Subject: palletizing arm for our rental fleet

We rent palletizing cells to feed mills, cement packers and bottlers, mostly for their peak season. For these we need a five-axis palletizing robot arm on its own pedestal, 120 a year. Our units run two shifts a day in dust, move several times a year, and get driven into their end stops by people with one day's training.

The arm must handle 470 kg, gripper included, at 3.1 m from its swing axis. The load hangs level, its centre about 0.5 m below the tool flange and on the flange's axis. Pallets of 1.2 × 1.0 m stand all round, so it must swing 180° either way. At 2 m from the swing axis the flange has to work from 0.8 to 3.3 m above the floor. The main axes should reach 75°/s with the load, and a layer must make a quarter turn within a quarter-turn swing. It should repeat within 0.5 mm. Some customers also empty crates: 100 kg, tipped outward by 45°.

Our grippers bolt to an ISO 9409-1-200-6-M12 face. We supply the control cabinet; sites give 400 V three-phase and 12 kW, averaged over the cycle. ISO 10218-1 applies. The foot must fit a 1.7 m square, and arm and pedestal together may weigh 3.5 t. Any motor must come out on site without lifting the arm off its pedestal.

We can carry a works cost of €65,000 without the cabinet. The builder is an iron foundry with its own machine shop. It has no gear grinder, and aluminium has to be sent out for heat treatment.

---

**What 470 kg does to the joints**

The payload at 3.1 m puts 470 · 9.81 · 3.1 = 14.3 kN m on the swing bearing before the arm weighs anything. With the links I estimate about 29 kN m. The forearm is the harder case: 1,585 mm from elbow to wrist gives 7.3 kN m from the payload alone when it is level.

My first choice is where the forearm's drive sits. A motor and reducer at the elbow would be simple, but the pair weighs 180 kg and hangs 1,030 mm from the shoulder, which adds 1.8 kN m there. I put the drive at the shoulder instead, on a 410 mm crank, with a rod to a tail on the forearm. The rod costs weight too, but that weight works for me: about 225 kg of rod and counterweight moves with the crank pin and takes 225 · 9.81 · 0.41 = 0.90 kN m off the crank.

The shoulder has to hold about 10,200 N m. A counterweight 0.5 m behind it that relieves 2,400 N m would weigh 490 kg and leave almost nothing of the 3.5 t. Two spring cartridges weigh about a tenth of that. Together their springs give about 40 N/mm. With the arm forward they are squeezed by 315 mm, so they pull 12.6 kN on a 190 mm lever: 2,400 N m. Upright they still pull 6 kN.

That leaves 7,800 N m at the shoulder and about 8,960 at the crank, so both get the same 9,000 N m cycloidal reducer, 248:1. With both halves of the counterweight cored and cast, the crank would be 1% over its rating, at 9,120. So the near half is solid, cut from 152 mm steel plate. It weighs about 40 kg more than a cast one and takes another 40 · 9.81 · 0.41 = 160 N m off. The 40 N m to spare are no margin on an estimate, so the crank's torque must be measured on the first arm, with the forearm 9° below level, where the wrist is furthest out from the elbow. At 80% efficiency the crank asks 8,960 / 248 / 0.8 = 45 N m of its motor. The motor gives 55 N m under a fan and 45 without, so the fan and its cowl are part of the drive. Peak torque would be 23,800 N m; the drive holds it to the reducer's 22,500.

**Reach, height and a full turn**

Crank and lower arm may stand 27° to 159° apart; beyond that the parallelogram comes close to folding flat. At 159° the rod's lever is only 410 · sin 159° = 147 mm, and its pull is about 64 kN. The controller limits the two axes against each other, with rubber buffers behind it.

Standing on the floor, the arm would bring the flange to only 2.85 m at 2 m radius. The pedestal must therefore be between 450 and 1,220 mm high, or the top or the bottom layer is lost. I take 820, near the middle.

A fixed end stop as wide as mine would end the swing near ±166°. So the stop is a lever on a pin that swings 17.5° to each side and lets the dog come round to 180.7°. It leans on a rubber buffer, then on an anvil cast into the base. In a full-speed crash the lever is meant to yield and be replaced, sparing the column and reducer. With this clientele that is the right piece to lose.

The swing reducer is hollow, with a main bearing for 44 kN m. A tube of 85 mm bore takes the harness through it. The motor stands beside the tube and drives through a spur pair, 220:1 in all.

**A wrist that can tip**

Passive levelling rods would keep the load flat more cheaply, but they cannot empty a crate. Pitch gets its own servo. The tipped crate needs 100 · 9.81 · 0.78 · sin 45° = 540 N m plus the wrist's own weight, against 1,600 rated. Stopping the full load at 3 m/s² needs 470 · 3 · 0.78 = 1,100 N m. Swung at 75°/s and full reach, it pulls outward with 470 · 1.31² · 3.06 = 2.5 kN, which takes 1,900 N m for a moment, under the drive's peak of 4,000.

The two wrist motors weigh 25 kg. At the wrist they would add 0.4 kN m to a crank that has none to spare, so they sit behind the elbow and drive through two concentric shafts and bevel gears. The price is that the flange's shaft crosses the pitch axis and turns with it, which the controller must make up for.

A 1.2 × 1.0 m layer has 470 · (1.2² + 1.0²) / 12 = 96 kg m². At 1,200 N m it reaches 180°/s in 0.25 s and completes a quarter turn in 0.75 s.

**The lopsided elbow**

Rod and balancer both pull on the near side, 135 and 435 mm from the middle, while the elbow's bearings sit at 109.5 mm. The near one carries (64 · 244.5 + 12.6 · 544.5) / 219, or about 100 kN. I use two 90 × 140 tapered roller bearings (C = 216 kN), with an M24 tie rod drawing both journals against a thick spacer tube so that they bend as one shaft. A second balancer on the far side would ease this, but the cost aim rules it out.

**What the builder does well**

Base, column, lower arm, crank, rod, elbow housing and most of the wrist are ductile iron from the builder's own sand. At 120 a year the patterns are soon paid for, and ribs and bosses come free. They ask for draft, risers and 3 mm of stock on machined faces.

Aluminium castings go out for T6, so I allow only two, far out on the arm: forearm and gear case. In iron the forearm would be 2.6 times as heavy. Its neck is roughly a tube 120 mm across with 12 mm walls; payload and wrist bend it with 2.6 kN m, about 26 MPa at rest. It grows about 0.5 mm more than the steel shafts over 40 °C, so their rear bearings float by 1.5 mm.

Without a gear grinder, the spur gears stay as hobbed and hardened. They all run ahead of a reducer, which divides their play: 0.3 mm at the swing wheel becomes 0.3 / 144 / 55 · 3,055 = 0.12 mm at full reach. Bevel gears are bought.

For cost, the three main axes use one type of motor, and the two shoulder drives one type of reducer, motor flange and cowl. The cowl is the only moulded piece; lead hoods, forearm lid and harness clamp are sintered PA12 and need no moulds.

**Cables, building, service**

At the shoulder the six wrist leads lie side by side in a flat sleeve that rolls into a sheet trough. At the elbow they cross the axis in a free loop, which only bends.

The base is built up and bolted down, then the column goes on. Lower arm and crank are held between the cheeks while both reducers go in from outside. Elbow, rod, counterweight, forearm and the bench-built wrist follow. The balancer goes on last, with the arm upright: two jack screws open it from 837 to the pins' 840 mm, so it slides on unloaded.

The shoulder motors pull off sideways and the wrist motors rearward. The swing motor drops into the pedestal and leaves through a hatch 470 mm high; with its pinion it is 455 long.

**Check against the brief**

- 470 kg: not shown yet. By estimate it is within every drive's peak and continuous rating, but the crank reducer has only 40 of its 9,000 N m to spare, so the first arm must prove it; if the crank's torque comes out above 9,000, the counterweight must grow.
- 3.1 m: missed; 3,055 mm. A longer forearm would overload the crank. Instead the column must hold the shoulder axis 45 mm further out; only the swing drive feels that, and its bearing has room. Cheeks, end stops and cable trough have to move with the axis, so their new places must be worked out, and the room in which rod and counterweight swing past the column.
- 180° either way: met.
- Flange height at 2 m: met, 0.40 to 3.67 m.
- 75°/s with load: to be tested; at an assumed 80% efficiency the crank motor then gives 45 N m at 3,100 rpm, 14.7 of its 15 kW, which leaves no margin. The axes are geared for 85°/s.
- Quarter turn within a quarter swing: met, 0.75 s against more than 1 s.
- Crate tipping: met; at the worst forearm angle 79° outward remains.
- Tool face: met, with six M12 on 200 mm, a 125 mm recess and a 12 mm pin. The wrist's 232 mm would fall short of the standard's 250 outside, so the flange has a rim of that size, 20 mm high. With the wrist bent to its limit of 120° the rim still clears the neck and its buffer by 40 mm.
- 400 V: met, all five servos are 400 V types. 12 kW average: to be tested.
- 0.5 mm repeatability, two shifts in dust, several moves a year, the end stops in a crash and ISO 10218-1: to be tested.
- Foot: met, 1,480 mm across.
- Mass: met, 3,055 kg by estimate.
- Motors out on site: met by size; the hatch leaves 15 mm, so the first unit must prove it. The brakes sit in the motors, so before a shoulder motor comes off, its axis must be held by the column; a loose prop is not enough. The crank is locked with the forearm level, by a 30 mm pin of 42CrMo4 that is to come with the arm and goes through the near cheek; the model has the holes for it, but not the pin itself yet. At the full holding torque it bears 9,000 / 0.222 = 41 kN, or 57 MPa in shear. The lower arm is let down onto its forward buffers. Even without the load's 470 · 9.81 · 1.0 = 4,600 N m, and against the balancer, it lies on them with 10,200 - 4,600 - 2,400 = 3,200 N m. A dead motor can't drive its axis there, so a hoist must carry the arm while the brake is released.
- €65,000: not costed, so still open; the parts must be priced before release. Own castings, shared types of drive, a single balancer and few moulds serve it.

The model that follows doesn't have the missing 45 mm of reach yet, and we can't release it for building until they are in.

design.py (build123d, millimetres) builds the pieces and their assembly, and ends with product, the parts list, where each made piece names the folder of its shop programs. Part 1 of 6:

FILE: design.py
"""Five-axis palletizing robot, 470 kg at 3.1 m, on its pedestal."""
import math
from collections import namedtuple
from functools import cache

from build123d import *


# ---------------------------------------------------------------- skeleton
PEDESTAL_H, PEDESTAL_X = 820, -90
SHOULDER_X, SHOULDER_Z = 460, 1140
ARM_L, CRANK_L = 1030, 410
FOREARM_L, FOREARM_Z = 1585, 250
FLANGE_DROP = 280
ARM_ANGLE, CRANK_ANGLE, FOREARM_ANGLE = 13, 130, -58.5
TAIL_ANGLE = CRANK_ANGLE - FOREARM_ANGLE

# ---------------------------------------------------------------- shop standards
STOCK = 3  # on cast faces that are machined
DRAFT = math.tan(math.radians(1.5))
POINT = math.tan(math.radians(31))  # of a drill
LEAD = 0.8  # lead-in chamfer of seats and shaft ends
RING_LEAD = (1.5, 2.6)  # 30 degree lead-in of a bore that an O-ring enters: wide, deep
BREAK = 0.3  # chamfer of cut edges that a hand meets
SPOT, PLUG_SPOT = 2, 28  # depth of a spot face in a cast skin; its diameter under an M16 plug
HOLD_D = 9  # holes that hold a casting on the machine's table
SLIP, BOND = 0.04, 0.05  # play of a pilot; of a seat that takes retaining compound
PRESS, RING_FIT, DOWEL_FIT = 0.07, 0.012, 0.02  # on the shaft of a press fit; on a shaft under a bearing (m5); on a dowel (m6)
EYE_FIT = 0.02  # off a shaft that a bearing slides on (g6)
FLOAT = 1.5  # end play of a floating bearing
PITCH = {3: 0.5, 4: 0.7, 5: 0.8, 6: 1, 8: 1.25, 10: 1.5, 12: 1.75, 16: 2, 20: 2.5, 24: 3}
TAP_DRILL = {3: 2.5, 4: 3.3, 5: 4.2, 6: 5, 8: 6.8, 10: 8.5, 12: 10.2, 16: 14, 20: 17.5, 24: 21}
CLEAR = {3: 3.4, 4: 4.5, 5: 5.5, 6: 6.6, 8: 9, 10: 11, 12: 13.5, 16: 17.5, 20: 22, 24: 25}
SINK = {6: 11, 8: 15, 10: 18, 12: 20, 16: 26, 20: 33, 24: 48}
HEAD = {3: 5.5, 4: 7, 5: 8.5, 6: 10, 8: 13, 10: 16, 12: 18, 16: 24, 20: 30}
WASHERS = {10: (10.5, 18, 1.6), 12: (13, 24, 2.5)}  # hardened, under heads that bear on aluminium
WASHER_SINK = {10: 19}
ZERO_PIN = 6  # the gauge pin that is set through two links to zero their axis
KEYS = {16: (5, 5, 3), 20: (6, 6, 3.5), 24: (8, 7, 4), 25: (8, 7, 4), 38: (10, 8, 5), 46: (8, 7, 4), 52: (8, 7, 4)}  # DIN 6885: wide, high, deep in the shaft
X, Y, Z = Vector(1, 0, 0), Vector(0, 1, 0), Vector(0, 0, 1)
Eye = namedtuple("Eye", "x y r")  # a circle that an outline wraps


def at(point, out, x=None):
    """A place whose z points out."""
    out = Vector(out)
    return Location(Plane(Vector(point), x_dir=x if x is not None else (Y if abs(out.X) > 0.99 else X - out * out.X), z_dir=out))


def polar(radius, angle):
    return radius * math.cos(math.radians(angle)), radius * math.sin(math.radians(angle))


def circle(count, diameter, start=0):
    return [polar(diameter / 2, start + 360 * k / count) for k in range(count)]


def grid(us, vs):
    return [(u, v) for u in us for v in vs]


def on_x(x, spots, way=1):
    return [at((x, y, z), X * way) for y, z in spots]


def on_y(y, spots, way=1):
    return [at((x, y, z), Y * way) for x, z in spots]


def on_z(z, spots, way=1):
    return [at((x, y, z), Z * way) for x, y in spots]


def oblong(u0, u1, v0, v1, r=0):
    return [(u0, v0, r), (u1, v0, r), (u1, v1, r), (u0, v1, r)]


def sunk(places, depth):
    return [place * Pos(0, 0, -depth) for place in places]


def within(frame, places):
    return [frame * place for place in places]


def side(y):
    """The plane of a side outline: x along the link, z up."""
    return Plane.XZ.offset(-y)


# ---------------------------------------------------------------- pedestal
DRUM_D, SHELL_T = 1160, 9.53
RING_D, RING_BORE, RING_T = 1480, 900, 31.75
RING_NOTCHES, RING_NOTCH_D = circle(8, RING_D, 12), 12
TOP_D, TOP_BORE, TOP_PLATE = 1156, 500, 38.1  # the swing motor is lowered through its hole
TOP_T = TOP_PLATE - 0.5  # skimmed flat after welding
SHELL_H = PEDESTAL_H - RING_T - TOP_T
RIB_T, RIB_FOOT, RIB_HEAD = 12.7, 110, 240
ANCHORS = circle(12, 1330, 15)  # for M24 anchors
HATCH, DOOR, DOOR_T, DOOR_R = (40, 470), (47, 540), 3.04, 12  # degrees wide, high: the swing motor's way out, on the far side
DOOR_SCREWS = grid((-21.8, 21.8), (-253, 0, 253)) + grid((0,), (-253, 253))

# ---------------------------------------------------------------- base: z from its underside
BASE_WALL, FOOT_H, FOOT_SEAT = 22, 52, 49
BASE_TOP, DECK_SEAT, DECK_LOW, DECK_TOP = 480, 375, 379, 409  # the swing motor ends 10 above the feet
BELL_ROWS = [(-STOCK, -352, 330, 345, 130, 130), (60, -335, 315, 335, 130, 130), (150, -290, 285, 305, 125, 125), (250, -235, 235, 270, 120, 120), (370, -178, 165, 232, 105, 105)]  # z, rear, front, half width, corner radii
NOSE_ROWS = [(-STOCK, 100, 468, 135, 20, 70), (67, 100, 464, 132, 20, 70), (196, 80, 352, 125, 20, 75), (316, 50, 238, 118, 20, 80), (372, 30, 205, 114, 20, 80)]
HIP_ROWS = [(-STOCK, -398, 392, 222, 45, 80), (150, -345, 335, 212, 45, 80), (270, -275, 255, 198, 45, 80), (371, -205, 180, 184, 45, 80)]  # blends the bell into the nose and the rear box
REAR_X, REAR_HALF = -542, 170
REAR_OUTLINE = [(REAR_X, -STOCK), (-150, -STOCK), (-150, 445), (-392, 445), (-352, 400, 45), (-368, 303, 80), (REAR_X, 287)]
REAR_ROOM = [(-522, -40), (-120, -40), (-120, DECK_LOW), (-335, DECK_LOW, 20), (-350, 285, 60), (-522, 270, 15)]
REAR_LOFT = [(-326, 340), (-120, 340), (-120, 452), (-362, 452, 8), (-328, 404, 20)]
CUP_PROFILE = [(0, DECK_TOP), (242, DECK_TOP, 12), (242, 490), (0, 490)]  # the swing gears' oil bath
REAR_WINDOW = (250, 170, 160)  # wide, high, middle
REAR_FOOT = [(-536, 120), (-536, 292, 40), (-380, 338, 60), (-230, 338), (-230, 120)]
FRONT_FOOT = [(200, 90), (200, 332), (402, 302, 70), (458, 170, 60), (458, 90)]
FOOT_BOLTS = [(x, way * y) for x, y in ((-500, 255), (-400, 285), (368, 258), (402, 186)) for way in (-1, 1)]
FOOT_DOWELS, FOOT_DOWEL_D = ((-452, -235), (385, 222)), 20
NECK_PROFILE = [(0, 296), (264, 296, 22), (264, 342, 6), (277, 342, 6), (277, 440, 12), (445, 440, 4), (445, 476), (277, 476), (275.5, 483), (0, 483)]
TEETH_COUNT, TEETH_R, TEETH_W, TEETH_TOP = 24, (395, 445), 74, 498
TEETH_LEFT_OUT, RING_LOW, RING_TOP = (23, 0, 1, 17, 18, 19), 440, 476  # at the stop and at the flat
RING_FLAT, FLAT_BLOCKS, FLAT_PAD = -410, ((-176, -72), (58, 176)), (-66, 52)  # on the near side: y; from, to along x
TOOTH_WALL = 12  # teeth and blocks are cored from below, so that they freeze before the ring that feeds them
RING_TAPS = [polar(420, 360 * (k + 0.5) / TEETH_COUNT) for k in (*range(2, 10), 14, 15, 20, 21)] + [(-7, -392)]  # for blocks that shorten the swing
# The swinging stop of axis 1 stands on a pin and leans on one of two sunk buffers; pressed harder, it lands on an anvil in the base's ring. It bears the drive's peak torque
# at 135 MPa. In a crash at full speed and load (9.1 kJ with motor and gears) its waist yields over the anvil at 17 kN m, through 31 of the 37 degrees that it has under
# the dog: 170 kN on the dog and 250 kN on the anvil
STOP_X, STOP_Z, STOP_T = 352, 265, 76.2  # its back, its pivot
STOP_SWING = 17.5  # lets the dog come round to 180.7 either way
STOP_OUTLINE = [(0, -50, 6), (46, -50, 12), (46, 85, 30), (34, 120, 30), (34, 235, 30), (78, 272, 6), (78, 351, 6), (0, 351, 6)]
STOP_BUFFER, STOP_BUFFER_SIZE, STOP_SQUEEZE, STOP_POCKET = (370, 184), (30, 20), 4, 36  # x, up the lever; across, high
ANVIL_X, ANVIL_T, ANVIL_FILLET = (290, 400), 50, 28  # one block under the ring, forked round the lever; thick behind the buffer
ANVIL_SINK = 2.24 * 8 + 2 * SPOT  # the head of a buffer's screw (ISO 10642) lies under the cast skin
ANVIL_FACE, ANVIL_BACK = STOP_T / 2 + STOP_SQUEEZE, STOP_T / 2 + STOP_BUFFER_SIZE[1] + ANVIL_T + SPOT
ANVIL = [(ANVIL_BACK, 156, 14), (ANVIL_BACK, 216, 14), (ANVIL_BACK + 18, 226)]  # one flank, across and up the leaning lever
STOP_SLOT = [(ANVIL_FACE, 124), (ANVIL_FACE, 224, 16), (ANVIL_FACE + 40, 272)]  # one flank of the gap in the ring, with room for the bent lever
STOP_WEB, STOP_WEB_T, STOP_BOSS = [(230, STOP_Z), (346, STOP_Z), (346, 360, 30), (320, 420), (230, 420)], 44, (96, 240)  # the boss: across, from x
STOP_PIN_D, STOP_PIN_L, STOP_PIN_HEAD, STOP_PIN_IN, STOP_PIN_TAP, STOP_PLAY = 40, 47, (52, 6), 70, 32, 0.5
DECK_PAD = oblong(-290, 90, -110, 110, 8)
SWING_MOTOR_X = -180  # the motor hangs in the base
SWING_MODULE, SWING_TEETH, SWING_WHEEL_Z, SWING_FACE = 3, (24, 96), DECK_TOP + 6, 30
SWING_HUB, SWING_BORE, SWING_WHEEL_SEAT = 60, 130, SWING_WHEEL_Z + SWING_FACE - BASE_TOP
SWING_PILOT, SWING_FLANGE, SWING_FLANGE_T, SWING_CARRIER, SWING_H = 490, 550, 35, 430, 125  # RV-900C class
SWING_CASE_SCREWS, SWING_CARRIER_SCREWS, SWING_WHEEL_SCREWS = circle(24, 520, 7.5), circle(18, 340, 10), circle(6, 156, 30)
TUBE_D, TUBE_BORE, TUBE_FLANGE, TUBE_T, TUBE_TOP, TUBE_SCREWS = 100, 85, 140, 12, 650, circle(4, 122, 45)
TUBE_GROOVE, TUBE_NOSE = (TUBE_D - 5, 15, 19.15), (95, 8)  # the nose leads the seal's lip on
CLIP_BORES, CLIP_OUT, CLIP_T, CLIP_W = (26, 40, 36), 34, 2.5, 20  # they hold the harness on each side of a joint
PLATE_W, PLATE_H, PLATE_T = 300, 220, 4.76  # connector plate
PLATE_SCREWS = grid((-138, 138), (-97, 0, 97)) + grid((0,), (-97, 97))
SOCKETS, SOCKET_CUT, SOCKET_SCREWS = (25, 90), (35, 112), grid((-16, 16), (-65, 65))  # Han 24 B bulkhead housing
EARTH_STUD, AIR_INLET = (-22, -65), (-90, -65)
BOARD_PLUGS = [(-27, 0), *((25, v) for v in (-36, -18, 0, 18, 36)), (-2, -46), (-2, 46)]  # cabinet, five encoders, two fans
BOARD_W, BOARD_H, BOARD_T, BOARD_AT, BOARD_HOLES = 80, 110, 1.6, (-70, 15), grid((-35, 35), (-50, 50))

# ---------------------------------------------------------------- column: z from the base's underside
FLOOR_Z, FLOOR_SEAT = BASE_TOP + SWING_H, 650
DRUM_PROFILE = [(0, 654), (308, 654), (320, 644), (320, 554), (333, 546), (335, 502), (305, 502), (300, 590), (290, 602), (237, 602), (234, 596), (0, 596)]
CHEEK_Y, CHEEK_IN, CHEEK_SEAT = 294, 208, 300
COLUMN_ROWS = [(630, -175, 268, 262, 90, 215), (700, -104, 335, 280, 60, 170), (810, 0, 470, 292, 32, 85), (880, 64, 558, CHEEK_Y, 25, 45), (950, 114, 626, CHEEK_Y, 22, 26), (1060, 171, 673, CHEEK_Y, 22, 22),
               (1140, 207, 682, CHEEK_Y, 22, 22), (1220, 248, 667, CHEEK_Y, 22, 22), (1290, 297, 623, CHEEK_Y, 22, 22), (1335, 354, 566, CHEEK_Y, 22, 22), (1358, 418, 502, CHEEK_Y, 22, 22)]
CHEEK_POCKETS = {262: [(6, 770, 14), (104, 880, 200), (150, 950, 200), (205, 1060, 20), (300, 1120, 14), (570, 1060, 14), (566, 940, 30), (515, 880, 200), (330, 770, 60)],
                 244: [(-82, 668, 14), (44, 796, 14), (372, 796, 10), (204, 716, 40), (156, 668, 30)]}  # cored from the inside, to that half width; the front post feeds the reducer's ring from the bridge
CROSS_WEB = [(212, 640), (236, 640), (236, 700, 20), (470, 868, 8), (456, 886, 8), (212, 712, 30)]
# The wrist's leads cross the shoulder side by side in a flat sleeve, 760 long between its clips. As the arm leans back it rolls off the hub, on a radius of 65 at the least,
# into a trough of two sheets on the cross web, which keeps it off the arm's ear and its buffer
BAND_W, BAND_T, BAND_Y, BAND_OUT = 64, 18, 63, 46  # wide, thick, its middle; from there to the screw of the arm's clip
BAND_LAYS = ((-9, 0), (1, -4), (11, 0), (1, 4), (-23, 0), (24, 0))  # each lead's place in it, across and up
TROUGH_W, TROUGH_T, TROUGH_L, TROUGH_EDGE, TROUGH_SILL = 70, 3.04, 290, -8, 20  # x along the web, z off it
TROUGH_Y = (BAND_Y - TROUGH_W / 2, BAND_Y + TROUGH_W / 2)  # its walls' inner faces
TROUGH_WALL = [(0, TROUGH_SILL), (TROUGH_L, TROUGH_SILL), (TROUGH_L, 100, 60), (270, 190, 100), (274, 250, 30), (245, 316, 15), (-5, 272, 20), (-84, 156, 40), (-60, 50, 30)]
TROUGH_SCREWS, TROUGH_TIES, TROUGH_CLIP = grid((45, 245), (7,)), ((70, 268), (-52, 160)), (70, 896)
LIFT_EYE, LIFT_HOLE, LIFT_Y = Eye(105, 1037, 52), 42, (232, 268)
MARK_LUG, MARK_AT = [(250, 1140), (270, 1250), (228, 1238, 8), (178, 1196, 8)], (213, 1204)
# The lower arm's buffers stand 1 degree beyond each end of its range: two on a bridge between the cheeks, one on a lug of the far cheek
ARM_STOP_Y, ARM_STOP_AT, ARM_STOP_PAD, ARM_STOP_PLACES = 270, (612, 949), (80, 90, 30), (0, 100)
ARM_STOP_LUG = [(520, 860), (622, 880, 16), *((ARM_STOP_AT[0] + u, ARM_STOP_AT[1] + v) for u, v in (polar(45, ARM_ANGLE), polar(-100, ARM_ANGLE)))]
REAR_STOP_Y, REAR_STOP_AT, ARM_BACK = 104, (239, 1087), 150  # the arm's angle there
REAR_STOP_LUG = [*((REAR_STOP_AT[0] + u, REAR_STOP_AT[1] + v) for u, v in (polar(-48, ARM_BACK), polar(46, ARM_BACK))), (130, 973, 10), (215, 950, 20)]
REAR_STOP_POCKET = [(245, 1052, 6), (207, 1074, 6), (165, 990, 6), (203, 978, 6)]
DRUM_DRAINS = [polar(262, 135 + 10 * k) for k in range(10)]  # they also hold the casting on the table
DRUM_PAD_R, BRACKET_ANGLES, BRACKET_Z, BRACKET_W, BRACKET_T = 324, (-119, -63, 63, 119), (556, 668), 48, 7.94
BRACKET_SCREW_Z, BRACKET_PAD_Z, SKIRT_HOLE = 582, 606, (333.6, 533)  # radius, z
SIGHT_HOLES, SIGHT_BOSS, SIGHT_R = ((-22, 557), (184, 532)), (38, 36), 340  # degrees, z: plugged, they show the swing reducer's seal; they stand clear of the stop's lever
LABEL_AT, LABEL_SIZE, LABEL_T, LABEL_SCREWS = (-92, 620), (112, 42), 1.21, (-48, 48)
BLOCK_AT, BLOCK_SIZE, BLOCK_PIN = (17, 577), (60, 38.1, 22.225), 16  # x, z; axis 1 is zeroed through it into the base's ring, by a gauge pin with a diamond tip
BLOCK_DOWELS, BLOCK_DOWEL, BLOCK_SEAT = ((-11, 11), (11, -11)), (6, 16), oblong(-42, 42, -22, 20, 8)  # on a milled seat
DOG_Z, DOG_SIZE, DOG_SCREWS, DOG_GRIP = 598, (144, 101.6, 44.45), (-30, 30), 60
DOG_DOWEL, DOG_TAP, DOG_BOSS = (20, 50), 44, 64  # it bears the 170 kN at which the lever yields
LEAD_HOLE, LEAD_HOLE_D, VENT_AT = (146, 712), 48, (-80, 0)
HOOD_OUTLINE, HOOD_SCREWS, HOOD_WALL, HOOD_DEEP, HOOD_Y = [(-34, 674, 6), (30, 674, 6), (42, 738, 3), (-34, 738, 3)], (-13, 13), 3, 46, 287

# ---------------------------------------------------------------- shoulder drives: z outward from the cheek's seat
MAIN_PILOT, MAIN_FLANGE, MAIN_FLANGE_T, MAIN_CARRIER, MAIN_BACK = 335, 395, 60, 290, 320  # discs and pins as wide as 9,000 N m needs
LINK_Y, LINK_RECESS = 200, 6
RING_SCREWS = [polar(182.5, 108 + 12 * k) for k in range(28)]
JACK_HOLES = [polar(182.5, a) for a in (-6, 6, 174, 186)]  # screws in them lift the motor flange off
CARRIER_SCREWS = [polar(120, group + 18 * k) for group in (0, 120, 240) for k in range(-2, 3)]
MOTOR_RING_Z, MOTOR_HUB_D, MOTOR_SEAT_Z = MAIN_FLANGE_T + 20, 330, MAIN_FLANGE_T + 43
OIL_PLUGS, MOTOR_PAD = ((0, -135), (-50, 128)), oblong(-105, 105, -105, 105, 8)  # fill and drain, vent
DRAIN_BOSS, DRAIN_BOSS_H = [Eye(*OIL_PLUGS[0], 22), (22, -110, 3), (-22, -110, 3)], 6
MOTOR_PILOT_L, MOTOR_RECESS = 4, 6.3  # an O-ring of 3 lies between the two
Motor = namedtuple("Motor", "square notch flange length pilot circle screw shaft collar reach stator rotor plugs tap backs")  # backs: of stator, wall, brake and encoder
MAIN_MOTOR = Motor(190, 36, 22, 365, 180, 215, 12, 38, 6, 70, 160, 116, 50, 12, (270, 281, 325, 350))  # its air gap gives 120 N m at 27 kPa
WRIST_MOTOR = Motor(135, 24, 14, 217, 110, 145, 8, 24, 28, 82, 110, 76, 195, 10, (148, 161, 187, 206))
COWL_GAP, COWL_NOTCH, COWL_WALL, COWL_Z, COWL_SCREW_Z, GRILLE_D = 15, 45, 3, (-200, -425), -225, 150
COWL_DRAFT, COWL_ROUND = math.tan(math.radians(1)), 1.5 * COWL_WALL
FAN_W, FAN_T, FAN_SCREWS = 120, 38, grid((-52.5, 52.5), (-52.5, 52.5))

# ---------------------------------------------------------------- lower arm, crank, rod: x along the link
ARM_WALL, HUB_R, HUB_NEAR, TIP_R, TIP_Y = 16, 165, -66, 90, 143
ARM_ROWS = [(20, -160, 124, 168, 22, 22), (160, -184, 122, 170, 22, 22), (380, -178, 118, 170, 22, 22), (580, -157, 113, 166, 22, 22), (830, -130, 102, 140, 22, 22), (920, -116, 92, 135, 22, 22), (1025, -84, 82, 132, 22, 22)]  # x, bottom, top, half width, corner radii; it narrows to pass the tail's cheek
CRANK_RELIEF = [(-220, -260), (130, -260), (150, -125, 60), (222, -12, 90), (346, 38, 200), (425, 79, 60), (660, 48, 300), (800, 48, 100), (900, 124), (900, 260), (-220, 260)]  # for the crank, and for the tail at full reach
LEDGE_AT, LEDGE_ANGLE, LEDGE_Y = (303, 30), 26, -98
ARM_ENTRY, ARM_EXIT, ARM_CABLE_HOLE = (350, 55, 122), (640, 168, -10), 85  # the harness goes in at its top and out at its far side
BAND_CLIP_X, FRONT_CLIP_AT = 228, (790, 161)  # x; x, y
FRONT_EAR, REAR_EAR, EAR_Y = oblong(62, 150, -188, -150, 6), oblong(118, 212, 60, 125, 6), (-48, 100, 197)  # they meet the column's buffers
ARM_ZERO_AT, ZERO_GUIDE = (125, -175), 36  # axis 2 is zeroed through the far cheek
ARM_WINDOW, ARM_PAD = (170, 120), (860, -138)  # in its underside: long, wide; x, z
ARM_LID_AT, ARM_LID_SIZE, ARM_LID_T = (600, -158, 6), (210, 160), 1.52  # over the window: x, z, slope
ARM_LID_SCREWS = grid((-95, 95), (0,)) + grid((-40, 40), (-68, 68))
ARM_HOLDS = ((200, -135), (420, -135), (860, 60))
HUB_RIBS, HUB_RIB_D = [polar(138, a) for a in (100, 160, 220)], 56  # inside the hub: its near ring is fed through them as it freezes
ARM_ON_TABLE = 25  # drawn aslant, as it lies on the machine's table
SUPPORT = (110, 170, 45)  # spherical roller bearing 23022 between crank and lower arm
ROD_Y, FORK_Y, SLOT_Y = -135, (-200, -70), (-169, -101)
CRANK_HUB = [(160, -184), (139, -150), (115, -96), (95, FORK_Y[1])]  # steps: radius, end; the rod's buffer meets the third at full reach
CRANK_EYE_R = 52
CRANK_OUTLINE = [Eye(0, 20, CRANK_EYE_R + 20), Eye(CRANK_L, 0, CRANK_EYE_R)]
CRANK_SLOT = [(40, -120), (500, -120), (500, 120), (320, 120), (320, 22, 8), (40, 22)]
CRANK_MOUTH, MOUTH_Y = [(40, -120), (380, -120), (366, -48), (300, -24, 10), (40, -24)], (-183, -87)  # takes the rod's belly at full reach
CRANK_HOLDS = ((190, 34), (190, -36), (175, -8))
LOCK_R, LOCK_D, LOCK_DEEP, LOCK_ANGLE = 222, 30.5, 25, 186  # before its motor comes off, the crank is locked to the near cheek at that angle, by a pin of 30
STUD_AT, STUD_D, STUD_L, STUD_LUG = (250, -192), 16, 22, oblong(262, 286, -78, -40, 4)  # axis 3 is zeroed on this stud
CRANK_POCKET = [(40, 46), (298, 46, 10), (298, 120), (40, 120)]
PIN_D, PIN_HEAD, ROD_BEARING = 40, 50, (40, 80, 28)
KEEPER_T, KEEPER_ARM, KEEPER_SCREWS = 4.76, 38, ((0, -10), (0, 10))
ROD_EYE_R, ROD_THIN, ROD_WIDE, ROD_WALL = 56, 29, 45, 12
ROD_OUTLINE = [Eye(0, 0, ROD_EYE_R), (73, -52, 60), (140, -14, 60), (234, 12, 100), (584, 8, 400), (822, -18, 400), Eye(ARM_L, 0, ROD_EYE_R), (728, 107, 600), (416, 178, 120)]
ROD_BODY = [(52, 46, 10), (140, -17, 12), (234, 9, 100), (584, 5, 400), (826, -22, 12), (985, 58, 5), (728, 110, 600), (416, 181, 120), (70, 70, 10)]
ROD_ROOM = [(68, 52, 6), (146, -1, 12), (238, 24, 100), (584, 20, 400), (822, -6, 12), (945, 53, 5), (728, 95, 600), (416, 166, 100)]
ROD_WINDOWS = ((235, 100), (790, 75))
ROD_SEAT_Y, WEIGHT_SCREWS = 60, ((488, 104), (640, 100))
ROD_PAD_AT, ROD_PAD = (323, 12, 6), (150, 50, 36)
NEAR_WEIGHT = [(646, 398, 30), (463, 300, 20), (424, 168, 30), (462, 75, 30), (500, 67, 30), (611, 83, 30), (724, 56, 20), (725, 220, 40)]
FAR_WEIGHT = [(646, 398, 30), (463, 300, 20), (424, 168, 30), (456, 17, 30), (708, -12, 24), (725, 220, 40)]
WEIGHT_BRIDGE = [(150, 106, 4), (416, 189, 120), (722, 120, 16), (720, 218, 36), (644, 388, 26), (466, 296, 20)]
NEAR_WEIGHT_T, FAR_WEIGHT_T, FAR_PARTING, WEIGHT_GRIP = 152.4, 100, ROD_SEAT_Y + 4, 50
# The near weight is solid steel plate; the far one is cast, and cored from the inside to the thickest walls that freeze sound
WEIGHT_WALL, WEIGHT_RIB = 44, oblong(556, 598, 0, 400)
FAR_POCKETS = [[(627, 338, 10), (497, 272, 10), (478, 214, 8), (682, 168, 8), (681, 210, 16)], [(466, 142, 6), (489, 55, 10), (671, 33, 10), (680, 96, 6)]]
FIN_POCKET = [(300, 172, 3), (412, 206, 6), (430, 252, 6)]

# ---------------------------------------------------------------- elbow and forearm: x along the forearm from the elbow
FORK_IN, FORK_OUT, BOSS_Y, BOSS_R = 152, 192, 200, 102
TAIL = polar(CRANK_L, TAIL_ANGLE)
CHEEK_FRONT = [Eye(0, 0, BOSS_R + 4), (112, 60, 40), (112, 345, 6), (-2, 345, 6), (-8, 240, 40)]
NEAR_CHEEK = CHEEK_FRONT + [(-135, 152, 200), (-236, 76, 200), (-320, 32, 100), Eye(*TAIL, 55), (-226, -93, 200)]
FAR_CHEEK = CHEEK_FRONT + [(-70, 130, 100)]
# The tail is a channel of near cheek, web and inner leg, and the web runs on over the arm's tip into the gear room's floor: 65 MPa under the rod's 64 kN
TAIL_FILLET, TIP_PLAY = 10, 6
BOSS_ROOT, KEEPER_ROOT, KEEPER_BOSS = 20, 14, [Eye(0, 0, 44), Eye(KEEPER_ARM, 0, 15)]  # the bosses' draft starts so far under their faces
TAIL_BLOCK = [(44, 140), (-135, 140, 30), (-236, 73, 200), (-320, 29, 100), Eye(*TAIL, 52), (-310, -100, 20), (-172, 28, 60), (-104, 58, 30), (-52, TIP_R + TIP_PLAY, 90), (22, TIP_R + TIP_PLAY, 20)]
TAIL_TOP = [(-8, 112, 11), (-150, 112, 60), (-330, 26), (-330, 380), (-8, 380)]
TAIL_CHANNEL = [(-380, -140), (-60, -140), (-60, 40), (-112, 76, 40), (-150, 76, 40), (-316, -6, 14)]
TAIL_SLOT = [(-520, 40), (-520, -180), (-40, -180), (-336, -26, 20), (-345, 40)]  # round the rod's eye
TAIL_POCKET, TAIL_CRESCENT = [(-322, -6, 8), (-214, -72, 8), (-146, 50, 8)], [(-300, 18, 2), (-166, 62, 2), (-234, 56, 120)]
CHEEK_TAB, CHEEK_TAB_Y = [(40, -90), (59, -133, 6), (108, -46, 6), (90, -20)], (160, 180)  # on the far cheek
CHEEK_SECTION = [(-FORK_OUT - 20, -200), (FORK_OUT + 20, -200), (FORK_OUT + 20, 235), (130, 350), (-130, 350), (-FORK_OUT - 20, 235)]
BOX_X, BOX_Z, BOX_HALF, BOX_FLOOR = (-5, 115), (125, 352), 138, 85
BOX_OUTLINE = oblong(-BOX_HALF, BOX_HALF, *BOX_Z, 12)
BOX_ARCH = [(y * way, *rest) for way in (1, -1) for y, *rest in ((FORK_IN, BOX_Z[0] + 1, 30), (FORK_IN, 90), (FORK_IN + 2, 90), (FORK_IN + 2, BOX_Z[1], 3))[::way]]  # blends the box into both cheeks
GEAR_ROOM = (118, 146, 331)  # half width, bottom, top
GEAR_BAYS = [(-168, 147, 12), (168, 147, 12), (168, 262, 12), (116, 328, 8), (-116, 328, 8), (-168, 262, 12)]
JOINT_SCREWS, JOINT_DOWELS = grid((-95, -32, 32, 95), (166, 311)), ((-98, 235), (98, 250))  # forearm screwed to the elbow housing
JOINT_TAP, JOINT_WALL = 42, 54
MOTOR_PLATE_T, MOTOR_PLATE_SCREWS, MOTOR_PLATE_DOWELS = 25, grid((-55, 0, 55), (135.5,)) + grid((-112, -40, 40, 112), (341.5,)), ((-100, 135.5), (76, 341.5))
REAR_PAD = oblong(-BOX_HALF - 2, BOX_HALF + 2, BOX_Z[0] - 2, BOX_Z[1] + 2, 8)
MOTOR_PLATE_OUTLINE = oblong(-BOX_HALF, BOX_HALF, BOX_Z[0] - FOREARM_Z, BOX_Z[1] - FOREARM_Z, 12)
PINION_HUB, PINION_PASS, OUTER_HUB = 40, 64, 72
WRIST_MOTOR_Y, WRIST_MODULE, WRIST_TEETH = 72, 2, (24, 48)
# Rod and balancer pull outside the bearings: the near one carries 100 kN at full reach with 470 kg (C = 216 kN), and its journal tilts by 2 minutes of arc
ELBOW_BEARING, JOURNAL_D, JOURNAL_FLANGE, JOURNAL_T, JOURNAL_SCREWS = (90, 140, 39), 120, 196, 14, circle(12, 170, 15)
JOURNAL_HOLDS, JOURNAL_HOLD_STEPS = circle(4, 170), ((18, 8), (HOLD_D, BOSS_Y - FORK_IN))  # sunk under the journals' flanges
ELBOW_SEAL, ELBOW_INNER_SEAL, TIP_IN = (110, 140, 12), (90, 120, 12), 70  # each bearing has a grease room of its own
ELBOW_BEARING_Y, NIPPLE_Y, NIPPLE_DEEP = TIP_Y - ELBOW_SEAL[2] - 2, 86, 34
TIE_NUT_Z, TIE_L, ELBOW_SHIM = -14, 315, 1
SPACER_D, SPACER_WALL, SPACER_Y, SPACER_SPIGOT = 88.9, 15.875, TIP_IN - 1, (56.8, 8)  # the tie rod (10.9, 220 kN) draws both journals against it, so that the three bend as one shaft
OUTER_REAR_SEAL, INNER_REAR_SEAL, ELBOW_PLUGS = (55, 80, 8), (35, 42, 4), ((53, 165), (53, 220))
CLAMP_X, CLAMP_Z, CLAMP_L, CLAMP_W, CLAMP_FOOT, CLAMP_SCREWS = -289, (48, 117), 50, 104, 14, (-8, 22)
CLAMP_ROWS, CLAMP_BOLTS, CLAMP_SINKS = (68, 97), ((0, 44), (0, 95)), (9, 8)  # it is split through both rows of leads; the nuts' and the heads' pockets
CLAMP_OUTLINE = [(CLAMP_SCREWS[0] - 14, 0), (CLAMP_Z[1], 0), (CLAMP_Z[1], CLAMP_W, 6), (CLAMP_Z[0], CLAMP_W, 6), (CLAMP_Z[0], CLAMP_FOOT, 9), (CLAMP_SCREWS[0] - 14, CLAMP_FOOT, 3)]
CLAMP_HOLES = [(y, CLAMP_ROWS[row], d) for y, row, d in ((30, 1, 12), (54, 1, 8), (78, 1, 12), (54, 0, 8), (30, 0, 16), (78, 0, 14))]  # from the tail, up, lead
SERVICE_PORTS, SERVICE_EARTH, SERVICE_GAP = ((-22, 40, 24), (28, 28, 12)), (-50, 22), (-48, 46, 16)  # the gap in the front leg: from, to, sill
BRIDGE_X, BRIDGE_W, BRIDGE_H, BRIDGE_T, BRIDGE_SCREWS = (-8, 112), 130, 66, 3.04, grid((25, 80), (-45, 45))
COLLAR_X, COLLAR_T, COLLAR_D, COLLAR_SEAM, COLLAR_SCREWS = 1288, 32, 220, 3, circle(12, 188, 15)
COLLAR_PIN = (0, 94)  # clocks the wrist
FOREARM_WALL = 12
FOREARM_ROWS = [(BOX_X[1] - STOCK, 122, 352, 122, 16, 16), (200, 132, 364, 121, 16, 16), (330, 151, 374, 116, 16, 16), (500, 172, 352, 102, 16, 18), (730, 181, 328, 82, 22, 30),
                (930, 187, 313, 68, 36, 46), (1110, 190, 309, 61, 52, 54), (1265, 191, 309, 59, 56, 56)]
FOREARM_RIBS, FOREARM_RIB_T = [(700, 184), (900, 178), (1262, 178), (1262, 322), (900, 322), (850, 310)], 22
FOREARM_WINDOW, FOREARM_LID_AT, FOREARM_LID_SIZE, FOREARM_LID_T = (110, 64), (270, 139, 8), (132, 88), 3  # in its underside: long, wide; x, z, slope
FOREARM_LID_SCREWS = grid((-55, 55), (-33, 33))
FOREARM_PADS = ((455, 366), (1148, 330))
FOREARM_EARS, FOREARM_EAR = grid((-132, 132), (FOREARM_Z,)), (16, 26, 142)  # thick, wide, to y: it is screwed down by them while its collar is bored
OUTER_TUBE, INNER_TUBE = (57.15, 4, 135, FOREARM_L - 160), (38.1, 3, 70, FOREARM_L - 220)  # drive shafts: diameter, wall, from, to
SPIGOT_L = 40  # of their ends in the tubes
NEEDLE, NEEDLE_Z, THRUST, THRUST_Z = (20, 32, 20), -66, (20, 32, 10), -145  # the pair that carries the inner shaft's bevel gear
OUTER_FRONT_SEAL, INNER_FRONT_SEAL, GEAR_SHIM, INNER_SPACER = (58, 72, 8), (22, 28, 4), 1, (25.4, 2.5)
OUTER_WHEEL_X, INNER_WHEEL_X, PINION_L, WRIST_FACE = 33, -1, 56, 20
SHAFT_KEYS = {"outer rear": (52, 37, 62), "outer front": (46, -72, -50), "inner rear": (25, 1, 17), "inner front": (16, -39, -21), "cross bevel": (16, 21, 39), "cross spur": (20, 146, 166),
              "pitch input": (25, -71, -43)}  # shaft, from, to

# ---------------------------------------------------------------- wrist: about the wrist's centre
NECK_X, NECK_D = COLLAR_X - FOREARM_L, 120
SLEEVE_D, SLEEVE_FLANGE, SLEEVE_T, SLEEVE_BORE = 96, 136, 16, 68
SLEEVE_SCREWS, SLEEVE_RECESS = circle(4, 116, 45), 15  # only the flange's rim meets the wrist, so the collar's faces close
PITCH_SEAT_Y, PITCH_PILOT, PITCH_FLANGE, PITCH_FLANGE_T, PITCH_CARRIER, PITCH_OUT = -125, 226, 280, 20, 206, 45  # RV-160N class
PITCH_CASE_SCREWS = circle(16, 254, 11.25)
WRIST_HOLDS = [(u, v) for u, v in PITCH_CASE_SCREWS if abs(v) > 120]  # drilled through
PLATE_SMALL = [polar(95, group + a) for group in (90, 210, 330) for a in (-27, -15, 0, 15, 27)]
PLATE_LARGE = [polar(77, group + a) for group in (90, 210, 330) for a in (-10, 10)]
PLATE_ROW, PLATE_DOWELS, PLATE_PLUG = ((-79, -136), (-32, -157), (0, -159), (32, -157), (79, -136)), ((-57, -150), (57, -150)), (0, -78)
SIDE_Y, SIDE_EDGE = (-165, -195), 20
# The row's five M12 at 70 kN hold 2,500 N m by friction; the two dowels alone would take the 4,000 N m peak at 90 MPa on their holes
PLATE_DOWEL, PLATE_SINKS = (16, 50), {8: 9, 10: 11, 12: 13}
PLATE_SCREW_SETS = ((8, PLATE_SMALL), (10, PLATE_LARGE), (12, PLATE_ROW))
SIDE_OUTLINE = [Eye(0, 0, 134), (-112, -163, 26), (0, -183, 300), (112, -163, 26)]
BIG_BEVEL, SMALL_BEVEL = (3, 28, 14, 75, 62), (2.5, 20, 11, 42, 32)  # module, teeth, face, mounting distance, hub
LOWER_Z, SPUR_MODULE, SPUR_TEETH, SPUR_Y, SPUR_HUB = -130, 2.5, 52, (152, 170), 32
CASE_Y, CASE_FLOOR, CASE_R, CASE_ROOM, COVER_T = (118, 176), 140, 90, 74, 4.76
SPIGOT_D, SPIGOT_BEARING, SHAFT_BEARING, SHAFT_BEARING_Y = 75, (75, 115, 20), (20, 42, 12), (48, 128)
WAVE_WASHER = (35, 41.6, 2)  # as fitted; it holds a cross shaft against its retainer, where the bevel gear pushes it
CASE_SEAL, CASE_HUB, CASE_FACE_Z, CASE_SPOTS = (90, 110, 10), (128, 105), -68, (124, 90)  # the hub: across, from y; the machined face ends at that z
CASE_SINK, CASE_PLUGS, CASE_ZERO, PULLER_HOLES, PULLER_D = 5, grid((-60, 60), (-78,)), (0, 82), circle(3, 80), 18
NECK_PAD, NECK_PAD_Y, NECK_PLUG_X, RIM_HOLES, RIM_Y = oblong(-146, -70, -13, 13, 6), 68, -130, (180, 213, 250), -88
RETAINER_T, RETAINER_SCREWS = 4.76, circle(3, 59, 90)
CASE_SCREWS = [(x, LOWER_Z + z) for x, z in grid((-52, 52), (-28, 28))]
COVER_SCREWS = [polar(82, a) for a in (0, 60, 120, 180)] + [(x, LOWER_Z + z) for x, z in (polar(82, a) for a in (180, 240, 300, 360))]
WRIST_PAD_AT, WRIST_PAD_ANGLE, WRIST_PAD = (-230, 85), 38, (56, 44, 20)  # beyond the pitch's range, the flange housing meets a buffer before it can reach the neck
HOUSING_D, HOUSING_SEAT, HOUSING_TOP, HOUSING_SKIRT = 232, -186, -162, -211
HOUSING_SCREWS = [polar(74, a) for a in (-36, -12, 12, 36, 144, 168, 192, 216)]
HOUSING_PLUG, FLANGE_ZERO = (41, -148), polar(108, 10)  # x, z; x, y
TOOL_T, TOOL_CASE_T, TOOL_PILOT, TOOL_CARRIER, TOOL_SCREWS = 40, 18, 170, 176, circle(18, 214)
ISO_D, ISO_RIM, ISO_CIRCLE, ISO_RECESS, ISO_PIN = 250, 20, 200, 125, 12  # ISO 9409-1-200-6-M12; its outside is a rim, so high that it passes the neck
SHAFT_SEATS = {  # the drive shafts' ground steps: diameter, from, to; the inner shaft's bevel gear stops on its shims
    "outer rear": [(52 - BOND, OUTER_WHEEL_X, 65), (55 + RING_FIT, 65, BOX_X[1] - FLOAT)],
    "outer front": [(OUTER_FRONT_SEAL[0], OUTER_TUBE[3] - FOREARM_L, -BIG_BEVEL[3] - 16), (50 + RING_FIT, -BIG_BEVEL[3] - 16, -BIG_BEVEL[3]), (46 - BOND, -BIG_BEVEL[3], NEEDLE_Z + NEEDLE[2])],
    "inner rear": [(20 + RING_FIT, BOX_X[0] - SHAFT_BEARING[2], BOX_X[0]), (25 - BOND, BOX_X[0], INNER_WHEEL_X + WRIST_FACE), (INNER_REAR_SEAL[0], INNER_WHEEL_X + WRIST_FACE, INNER_TUBE[2] - 10)],
    "inner front": [(INNER_FRONT_SEAL[0], INNER_TUBE[3] - FOREARM_L + 12, THRUST_Z), (20 + RING_FIT, THRUST_Z, -SMALL_BEVEL[3] - 0.5), (16 - BOND, -SMALL_BEVEL[3] - 0.5, -19)]}
SEAL_TRACKS = {"outer rear": (79, 99), "outer front": (-107, -87), "inner rear": (27, 43), "inner front": (-154, -143)}  # from, to: case-hardened to 60 HRC and plunge-ground; the welded ends stay soft

# ---------------------------------------------------------------- balancer: x from its pin toward the elbow
BALANCER_R, BALANCER_Y, BALANCER_BEARING, BALANCER_RING = 190, -435, (40, 62, 28), 22  # GE 40: its outer ring is the narrower
BALANCER_PIN_D, BALANCER_BOSS_D, BALANCER_BOSS_Z = 45, 90, MAIN_FLANGE_T + 47
CAP_D, CAP_HUB, CAP_T, CAP_SCREWS = 78, 8, 13, ((-10, 0), (10, 0))
SPRING_Z, SPRING_TUBE, SPRING_WALL, SPRING_ROD = 54, 101.6, 1.5, 25.4
# The outer springs buckle and lean on a plastic liner. Springs, liners and bushes take a lithium grease with MoS2, which is renewed through two nipples on the cross head
LINER_T, LINER_ANGLE, LINER_PLAY, GREASE_WAYS, GREASE_WAY_D = 1.5, 358, 1, circle(4, 95, 45), 10
ROD_BUSH, ROD_WIPER = (SPRING_ROD + 0.05, 28.575, 19.05), (SPRING_ROD, 34.925, 4.76)  # bore, outside, long
JACK_X, JACK_M, JACK_TAP, JACK_PLUG = 55, 20, 40, 16  # two M20 x 200 screws in the cross head's bosses push the pistons, and hold the balancer open off the robot
HEAD_NIPPLE = (-58, -25)  # x, y: they feed the jack holes
YOKE_END, SOCKET_L, CROSS_PIN = 215, 42, 10
YOKE_PANEL, YOKE_PANEL_DEEP = [(54, -34, 4), (158, -50, 6), (158, 50, 6), (54, 34, 4)], 4
GUIDE_X, GUIDE_T, HEAD_X, HEAD_T, BLOCK_W, BLOCK_H, TIE_Y = -622, 25, -70, 26, 118, 214, 40  # x from the elbow
PISTON_X, PISTON_T, PISTON_D, BARREL_L = 728, 16, 92, HEAD_X - HEAD_T - GUIDE_X - GUIDE_T + 8
# Together 12.6 kN with the arm forward and 6 kN with it upright: 770 MPa at most in the wire, and a range of 400
OUTER_SPRING, INNER_SPRING = (93, 11, 21, 630), (66, 8, 30, 630)  # outside, wire, coils, free length
MANDREL_D, MANDREL_L, MANDREL_FLANGE, MANDREL_T = 48, 305, 95, 5
COVER_X, COVER_SHEET, COVER_R, MOUTH_T = (-784, -72), 1.52, 40, 19.05
MOUTH_SCREWS, EYE_Y = (-38, 38), 20
SPRINGS, TIE_RODS = [(0, -SPRING_Z), (0, SPRING_Z)], [(-TIE_Y, 0), (TIE_Y, 0)]
COVER_SEATS, COVER_STATIONS = grid((-10, 10), (-BLOCK_H / 2, BLOCK_H / 2)), (GUIDE_X + GUIDE_T / 2 - 2, HEAD_X - HEAD_T + 14)

BASE = Pos(0, 0, PEDESTAL_H)
SHOULDER = BASE * Pos(SHOULDER_X, 0, SHOULDER_Z)
ARM = SHOULDER * Rot(0, -ARM_ANGLE, 0)
CRANK = SHOULDER * Rot(0, -CRANK_ANGLE, 0)
ROD = Pos((CRANK * Pos(CRANK_L, ROD_Y, 0)).position) * Rot(0, -ARM_ANGLE, 0)
FOREARM = Pos((ARM * Pos(ARM_L, 0, 0)).position) * Rot(0, -FOREARM_ANGLE, 0)
WRIST = FOREARM * Pos(FOREARM_L, 0, FOREARM_Z)
TILT = Pos(WRIST.position)
BALANCER_SPAN = FOREARM.position - SHOULDER.position - Z * BALANCER_R
YOKE = SHOULDER * Pos(0, BALANCER_Y, BALANCER_R) * Rot(0, -math.degrees(math.atan2(BALANCER_SPAN.Z, BALANCER_SPAN.X)), 0)
BARREL = YOKE * Pos(BALANCER_SPAN.length, 0, 0)
SPRING_L = PISTON_X - MANDREL_T - (BALANCER_SPAN.length + GUIDE_X + GUIDE_T)


# ================================================================ sketches and features
def tangents(circles):
    """The straight runs round circles (x, y, r), counter-clockwise; r is negative in a hollow."""
    runs = []
    for (x0, y0, r0), (x1, y1, r1) in zip(circles, circles[1:] + circles[:1]):
        way = math.atan2(y1 - y0, x1 - x0) - math.asin((r1 - r0) / math.hypot(x1 - x0, y1 - y0))
        out = Vector(math.sin(way), -math.cos(way))
        runs.append((Vector(x0, y0) + out * r0, Vector(x1, y1) + out * r1))
    return runs


def outline(corners, plane=Plane.XY, inset=0):
    """A face from corners (x, y) or (x, y, radius) and eyes."""
    if sum(a[0] * b[1] - a[1] * b[0] for a, b in zip(corners, [*corners[1:], corners[0]])) < 0:
        corners = corners[::-1]
    runs = tangents([tuple(c) if isinstance(c, Eye) else (c[0], c[1], 0) for c in corners])
    circles = []
    for k, c in enumerate(corners):
        a, b = ((end - start).normalized() for start, end in (runs[k - 1], runs[k]))
        r = math.copysign(c[2], a.cross(b).Z) if len(c) > 2 else 0
        centre = Vector(c[0], c[1]) + Vector(-a.Y - b.Y, a.X + b.X) * ((r or inset) / (1 + a.dot(b) + 1e-12))
        circles.append((c.x, c.y, c.r - inset) if isinstance(c, Eye) else (centre.X, centre.Y, r - inset if r else 0))
    runs, edges = tangents(circles), []
    for k, (x, y, r) in enumerate(circles):
        if r:
            edges.append(Edge.make_tangent_arc(runs[k - 1][1], runs[k - 1][1] - runs[k - 1][0], runs[k][0]))
        edges.append(Edge.make_line(*runs[k]))
    return Face(Wire(edges)).moved(Location(plane))


def slot(x, y, long, wide, z0, z1):
    """A window with round ends, along x."""
    return Solid.extrude(outline([Eye(x + way * (long - wide) / 2, y, wide / 2) for way in (-1, 1)], level(z0)), Z * (z1 - z0))


def slab(corners, y0, y1, inset=0):
    """A side outline, from y0 to y1."""
    return Solid.extrude(outline(corners, side(y0), inset), Y * (y1 - y0))


def coved(corners, y0, y1, r):
    """A slab with rounded rims: as a pocket it leaves fillets."""
    solid = slab(corners, y0, y1)
    return solid.fillet(r, solid.edges().filter_by(Axis.Y, reverse=True))


def drafted(corners, ys, parting=0, edge=0, plane=side):
    """An outline that shrinks by the draft away from its parting; edge rounds the end furthest from there."""
    solid = Solid.make_loft([outline(corners, plane(y), DRAFT * abs(y - parting)).outer_wire() for y in ys], ruled=True)
    far = plane(max(ys, key=lambda y: abs(y - parting)))
    return solid.fillet(edge, [e for e in solid.edges() if all(abs(far.to_local_coords(e @ t).Z) < 1e-4 for t in (0, 1))]) if edge else solid


def level(z):
    return Plane.XY.offset(z)


def across(x):
    return Plane((x, 0, 0), x_dir=Z, z_dir=-X)


def flowing(rows, plane, wall=0, draft=DRAFT, count=12):
    """A smooth body through rows (station, low, high, half width, low corner, high corner), drafted from y = 0; with wall, the room inside."""
    steps = [math.hypot(b[0] - a[0], max(abs(v - u) for u, v in zip(a[1:4], b[1:4]))) for a, b in zip(rows, rows[1:])]
    rates = [[(v - u) / h for u, v in zip(a, b)] for a, b, h in zip(rows, rows[1:], steps)]
    slopes = [rates[0], *([2 * p * q / (p + q) if p * q > 0 else 0 for p, q in zip(a, b)] for a, b in zip(rates, rates[1:])), rates[-1]]
    wires = []
    for i in range(count):
        s, k = i * sum(steps) / (count - 1), 0
        while k < len(steps) - 1 and s > steps[k]:
            s, k = s - steps[k], k + 1
        t, h = s / steps[k], steps[k]
        station, low, high, half, r0, r1 = ((1 + 2 * t) * (1 - t) ** 2 * a + t * (1 - t) ** 2 * h * p + t * t * (3 - 2 * t) * b + t * t * (t - 1) * h * q
                                            for a, b, p, q in zip(rows[k], rows[k + 1], slopes[k], slopes[k + 1]))
        lean = draft * half
        corners = [(low + lean, half, max(r0, wall + 8)), *[(low, 0)] * bool(draft), (low + lean, -half, max(r0, wall + 8)),
                   (high - lean, -half, max(r1, wall + 8)), *[(high, 0)] * bool(draft), (high - lean, half, max(r1, wall + 8))]
        edges = outline(corners, plane(station), wall).outer_wire().order_edges()
        wires.append(Wire([Edge.make_bezier(e @ 0, e @ 0 + (e % 0) * (0.35 * e.length), e @ 1 - (e % 1) * (0.35 * e.length), e @ 1) for e in edges]))
    return Solid.make_loft(wires)


def revolved(profile, place=Location()):
    """A round body from corners (radius, z) or (radius, z, rounding)."""
    section = outline(profile, Plane.XZ) if any(len(c) > 2 for c in profile) else Face(Wire.make_polygon([(r, 0, z) for r, z in profile]))
    return Solid.revolve(section, 360, Axis.Z).moved(place)

def rod(d, z0, z1, place=Location()):
    return revolved([(0, z0), (d / 2, z0), (d / 2, z1), (0, z1)], place)


def boss(d, z0, z1, place):
    """A round boss that narrows by the draft from z0 to z1."""
    return revolved([(0, z0), (d / 2, z0), (d / 2 - DRAFT * abs(z1 - z0), z1), (0, z1)], place)


def turned(outside, bore=(), sharp=()):
    """The half section of a turned piece from steps (diameter, from, to), with its edges chamfered."""
    points = [(d / 2, z) for d, *ends in outside for z in ends]
    points += [(d / 2, z) for d, *ends in reversed(bore) for z in reversed(ends)] or [(0, outside[-1][2]), (0, outside[0][1])]
    points = [Vector(*p) for k, p in enumerate(points) if p != points[k - 1]]
    corners = []
    for before, p, after in zip(points[-1:] + points, points, points[1:] + points[:1]):
        a, b = p - before, after - p
        size = min(LEAD * (p.Y not in sharp), a.length / 3, b.length / 3)
        corners += [p - a.normalized() * size, p + b.normalized() * size] if p.X and a.normalized().cross(b.normalized()).Z > 0.99 and size > 0.25 else [p]
    return Face(Wire.make_polygon([(p.X, 0, p.Y) for p in corners]))


def cut(places, *steps, lead=0):
    """Holes of steps (diameter, depth), down from each place."""
    profile, top = [(0, 0)], 0
    for d, depth in steps:
        profile += [(d / 2 + lead, 0), (d / 2, -lead)] if lead and not top else [(d / 2, -top)]
        profile.append((d / 2, -depth))
        top = depth
    add([revolved(profile + [(0, -top)], place) for place in places], mode=Mode.SUBTRACT)


def step_drilled(places, wide, narrow):
    """Holes of two drills (diameter, depth); the wider one's point makes the step."""
    (d0, z0), (d1, z1) = wide, narrow
    add([revolved([(0, 0), (d0 / 2, 0), (d0 / 2, -z0), (d1 / 2, -z0 - (d0 - d1) / 2 * POINT), (d1 / 2, -z1), (0, -z1)], place) for place in places], mode=Mode.SUBTRACT)


def tapped(places, m, depth=None):
    depth = depth or 2 * m
    cut(places, (m, depth), (TAP_DRILL[m], depth + 3 * PITCH[m]))


def seat(place, *steps):
    """A bore that fits, with its lead-in."""
    cut([place], *steps, lead=LEAD)


def ring_seat(place, d, depth):
    """A bore that takes a pilot with an O-ring."""
    wide, deep = RING_LEAD
    add(revolved([(0, 0), (d / 2 + wide, 0), (d / 2, -deep), (d / 2, -depth), (0, -depth)], place), mode=Mode.SUBTRACT)


def faced(place, d):
    """Takes the stock off a cast boss, down to its place."""
    add(rod(d, 0, 2 * STOCK, place), mode=Mode.SUBTRACT)


def break_edges(part):
    """Chamfers every square edge of a cut sheet."""
    normals = {}
    for face in part.faces():
        for edge in face.edges():
            normals.setdefault(edge, []).append(face.normal_at(edge @ 0.5))
    chamfer([edge for edge, pair in normals.items() if len(pair) == 2 and pair[0].dot(pair[1]) < 0.5], BREAK)


def break_rims(part, *places):
    """Chamfers the outline of the faces that lie in those places."""
    planes = [Plane(place) for place in places]
    flat = [face for face in part.faces().filter_by(GeomType.PLANE) for plane in planes if face.normal_at().dot(plane.z_dir) > 0.9999 and abs(plane.to_local_coords(face.center()).Z) < 0.001]
    chamfer([edge for face in flat for edge in face.outer_wire().edges()], BREAK)


def key_shape(d, z0, z1, place=Location(), low=None):
    wide, high, deep = KEYS[d]
    shape = outline([Eye(0, z0 + wide / 2, wide / 2), Eye(0, z1 - wide / 2, wide / 2)], Plane.YZ.offset(d / 2 - deep))
    return Solid.extrude(shape, X * high).moved(place)


def keyway(d, z0, z1):
    """The slot in a hub."""
    wide, high, deep = KEYS[d]
    add(Solid.extrude(outline(oblong(0, d / 2 - deep + high + 0.3, -wide / 2, wide / 2), level(z0)), Z * (z1 - z0)), mode=Mode.SUBTRACT)


def involute(module, teeth, z):
    """A spur gear's outline, 20 degrees, a tooth on +x, with a backlash of a twentieth of the module."""
    # The flanks stay as hobbed and hardened, since the shop has no gear grinder
    pitch, angle = module * teeth / 2, math.radians(20)
    base, root, tip = pitch * math.cos(angle), pitch - 1.25 * module, pitch + module
    roll = lambda r: math.tan(a := math.acos(min(base / r, 1))) - a
    half = lambda r: math.degrees((math.pi / 2 - 0.05) / teeth + roll(pitch) - roll(r))
    low = max(base, root + 0.45 * module)
    flank = [(low + (tip - low) * (k / 5) ** 1.5) for k in range(6)]
    fillet_ = [(root + up * module, half(low) + math.degrees(out * module / root)) for up, out in ((0, 0.33), (0.07, 0.18), (0.2, 0.08))]
    foot, side_ = fillet_[0][1], fillet_ + [(r, half(r)) for r in flank]
    edges = []
    for k in range(teeth):
        point = lambda r, a: Vector(*polar(r, 360 * k / teeth + a), z)
        edges += [Edge.make_spline([point(r, -a) for r, a in side_]),
                  Edge.make_three_point_arc(point(tip, -half(tip)), point(tip, 0), point(tip, half(tip))),
                  Edge.make_spline([point(r, a) for r, a in side_[::-1]]),
                  Edge.make_three_point_arc(point(root, foot), point(root, 180 / teeth), point(root, 360 / teeth - foot))]
    return Face(Wire(edges))


def motor_screws(motor):
    return circle(4, motor.circle, 45)


def cross(width, notch, r=0):
    """A square with its corners notched."""
    a, b = width / 2, width / 2 - notch
    quarter = [(a, b, r), (b, b, r), (b, a, r)]
    return [(u * c - v * s, u * s + v * c, radius) for c, s in ((1, 0), (0, 1), (-1, 0), (0, -1)) for u, v, radius in quarter]


def drum_place(angle, z, radius=DRUM_PAD_R):
    """A place on the column's drum: x along its rim, y up."""
    return at((*polar(radius, angle), z), (*polar(1, angle), 0), (*polar(1, angle + 90), 0))


def slanted(x, y, z, angle):
    """A place on a link whose z leans in the side view, at that angle above x."""
    u, v = polar(1, angle)
    return at((x, y, z), (u, 0, v), (v, 0, -u))


def pad_screws(place, size):
    return within(place, on_z(0, [(-0.3 * size[0], 0), (0.3 * size[0], 0)]))


def pad(place, long, wide, deep):
    """A flat cast pad under a place."""
    return Solid.extrude(outline(oblong(-long / 2, long / 2, -wide / 2, wide / 2, 5)), Z * -deep).moved(place)


CHEEK_SEATS = [at((SHOULDER_X, way * CHEEK_SEAT, SHOULDER_Z), Y * way, X * -way) for way in (-1, 1)]  # near, far
SWING_MOTOR = at((SWING_MOTOR_X, 0, DECK_SEAT), Z, -Y)
CONNECTOR_PLATE = at((REAR_X, 0, REAR_WINDOW[2]), -X, -Y)
STOP_PIVOT = at((STOP_X - STOP_PLAY, 0, STOP_Z), X)
STOP_LEANS = [Pos(0, 0, STOP_Z) * Rot(-way * STOP_SWING, 0, 0) for way in (-1, 1)]  # near, far
STOP_BUFFERS = [lean * at((STOP_BUFFER[0], way * (STOP_T / 2 + STOP_BUFFER_SIZE[1]), STOP_BUFFER[1]), Y * -way) for way, lean in zip((-1, 1), STOP_LEANS)]
ANVIL_SEATS = [place * at((0, 0, -ANVIL_T), -Z) for place in STOP_BUFFERS]
BASE_PLUG = at((0, 282, DECK_TOP + 9), Y)
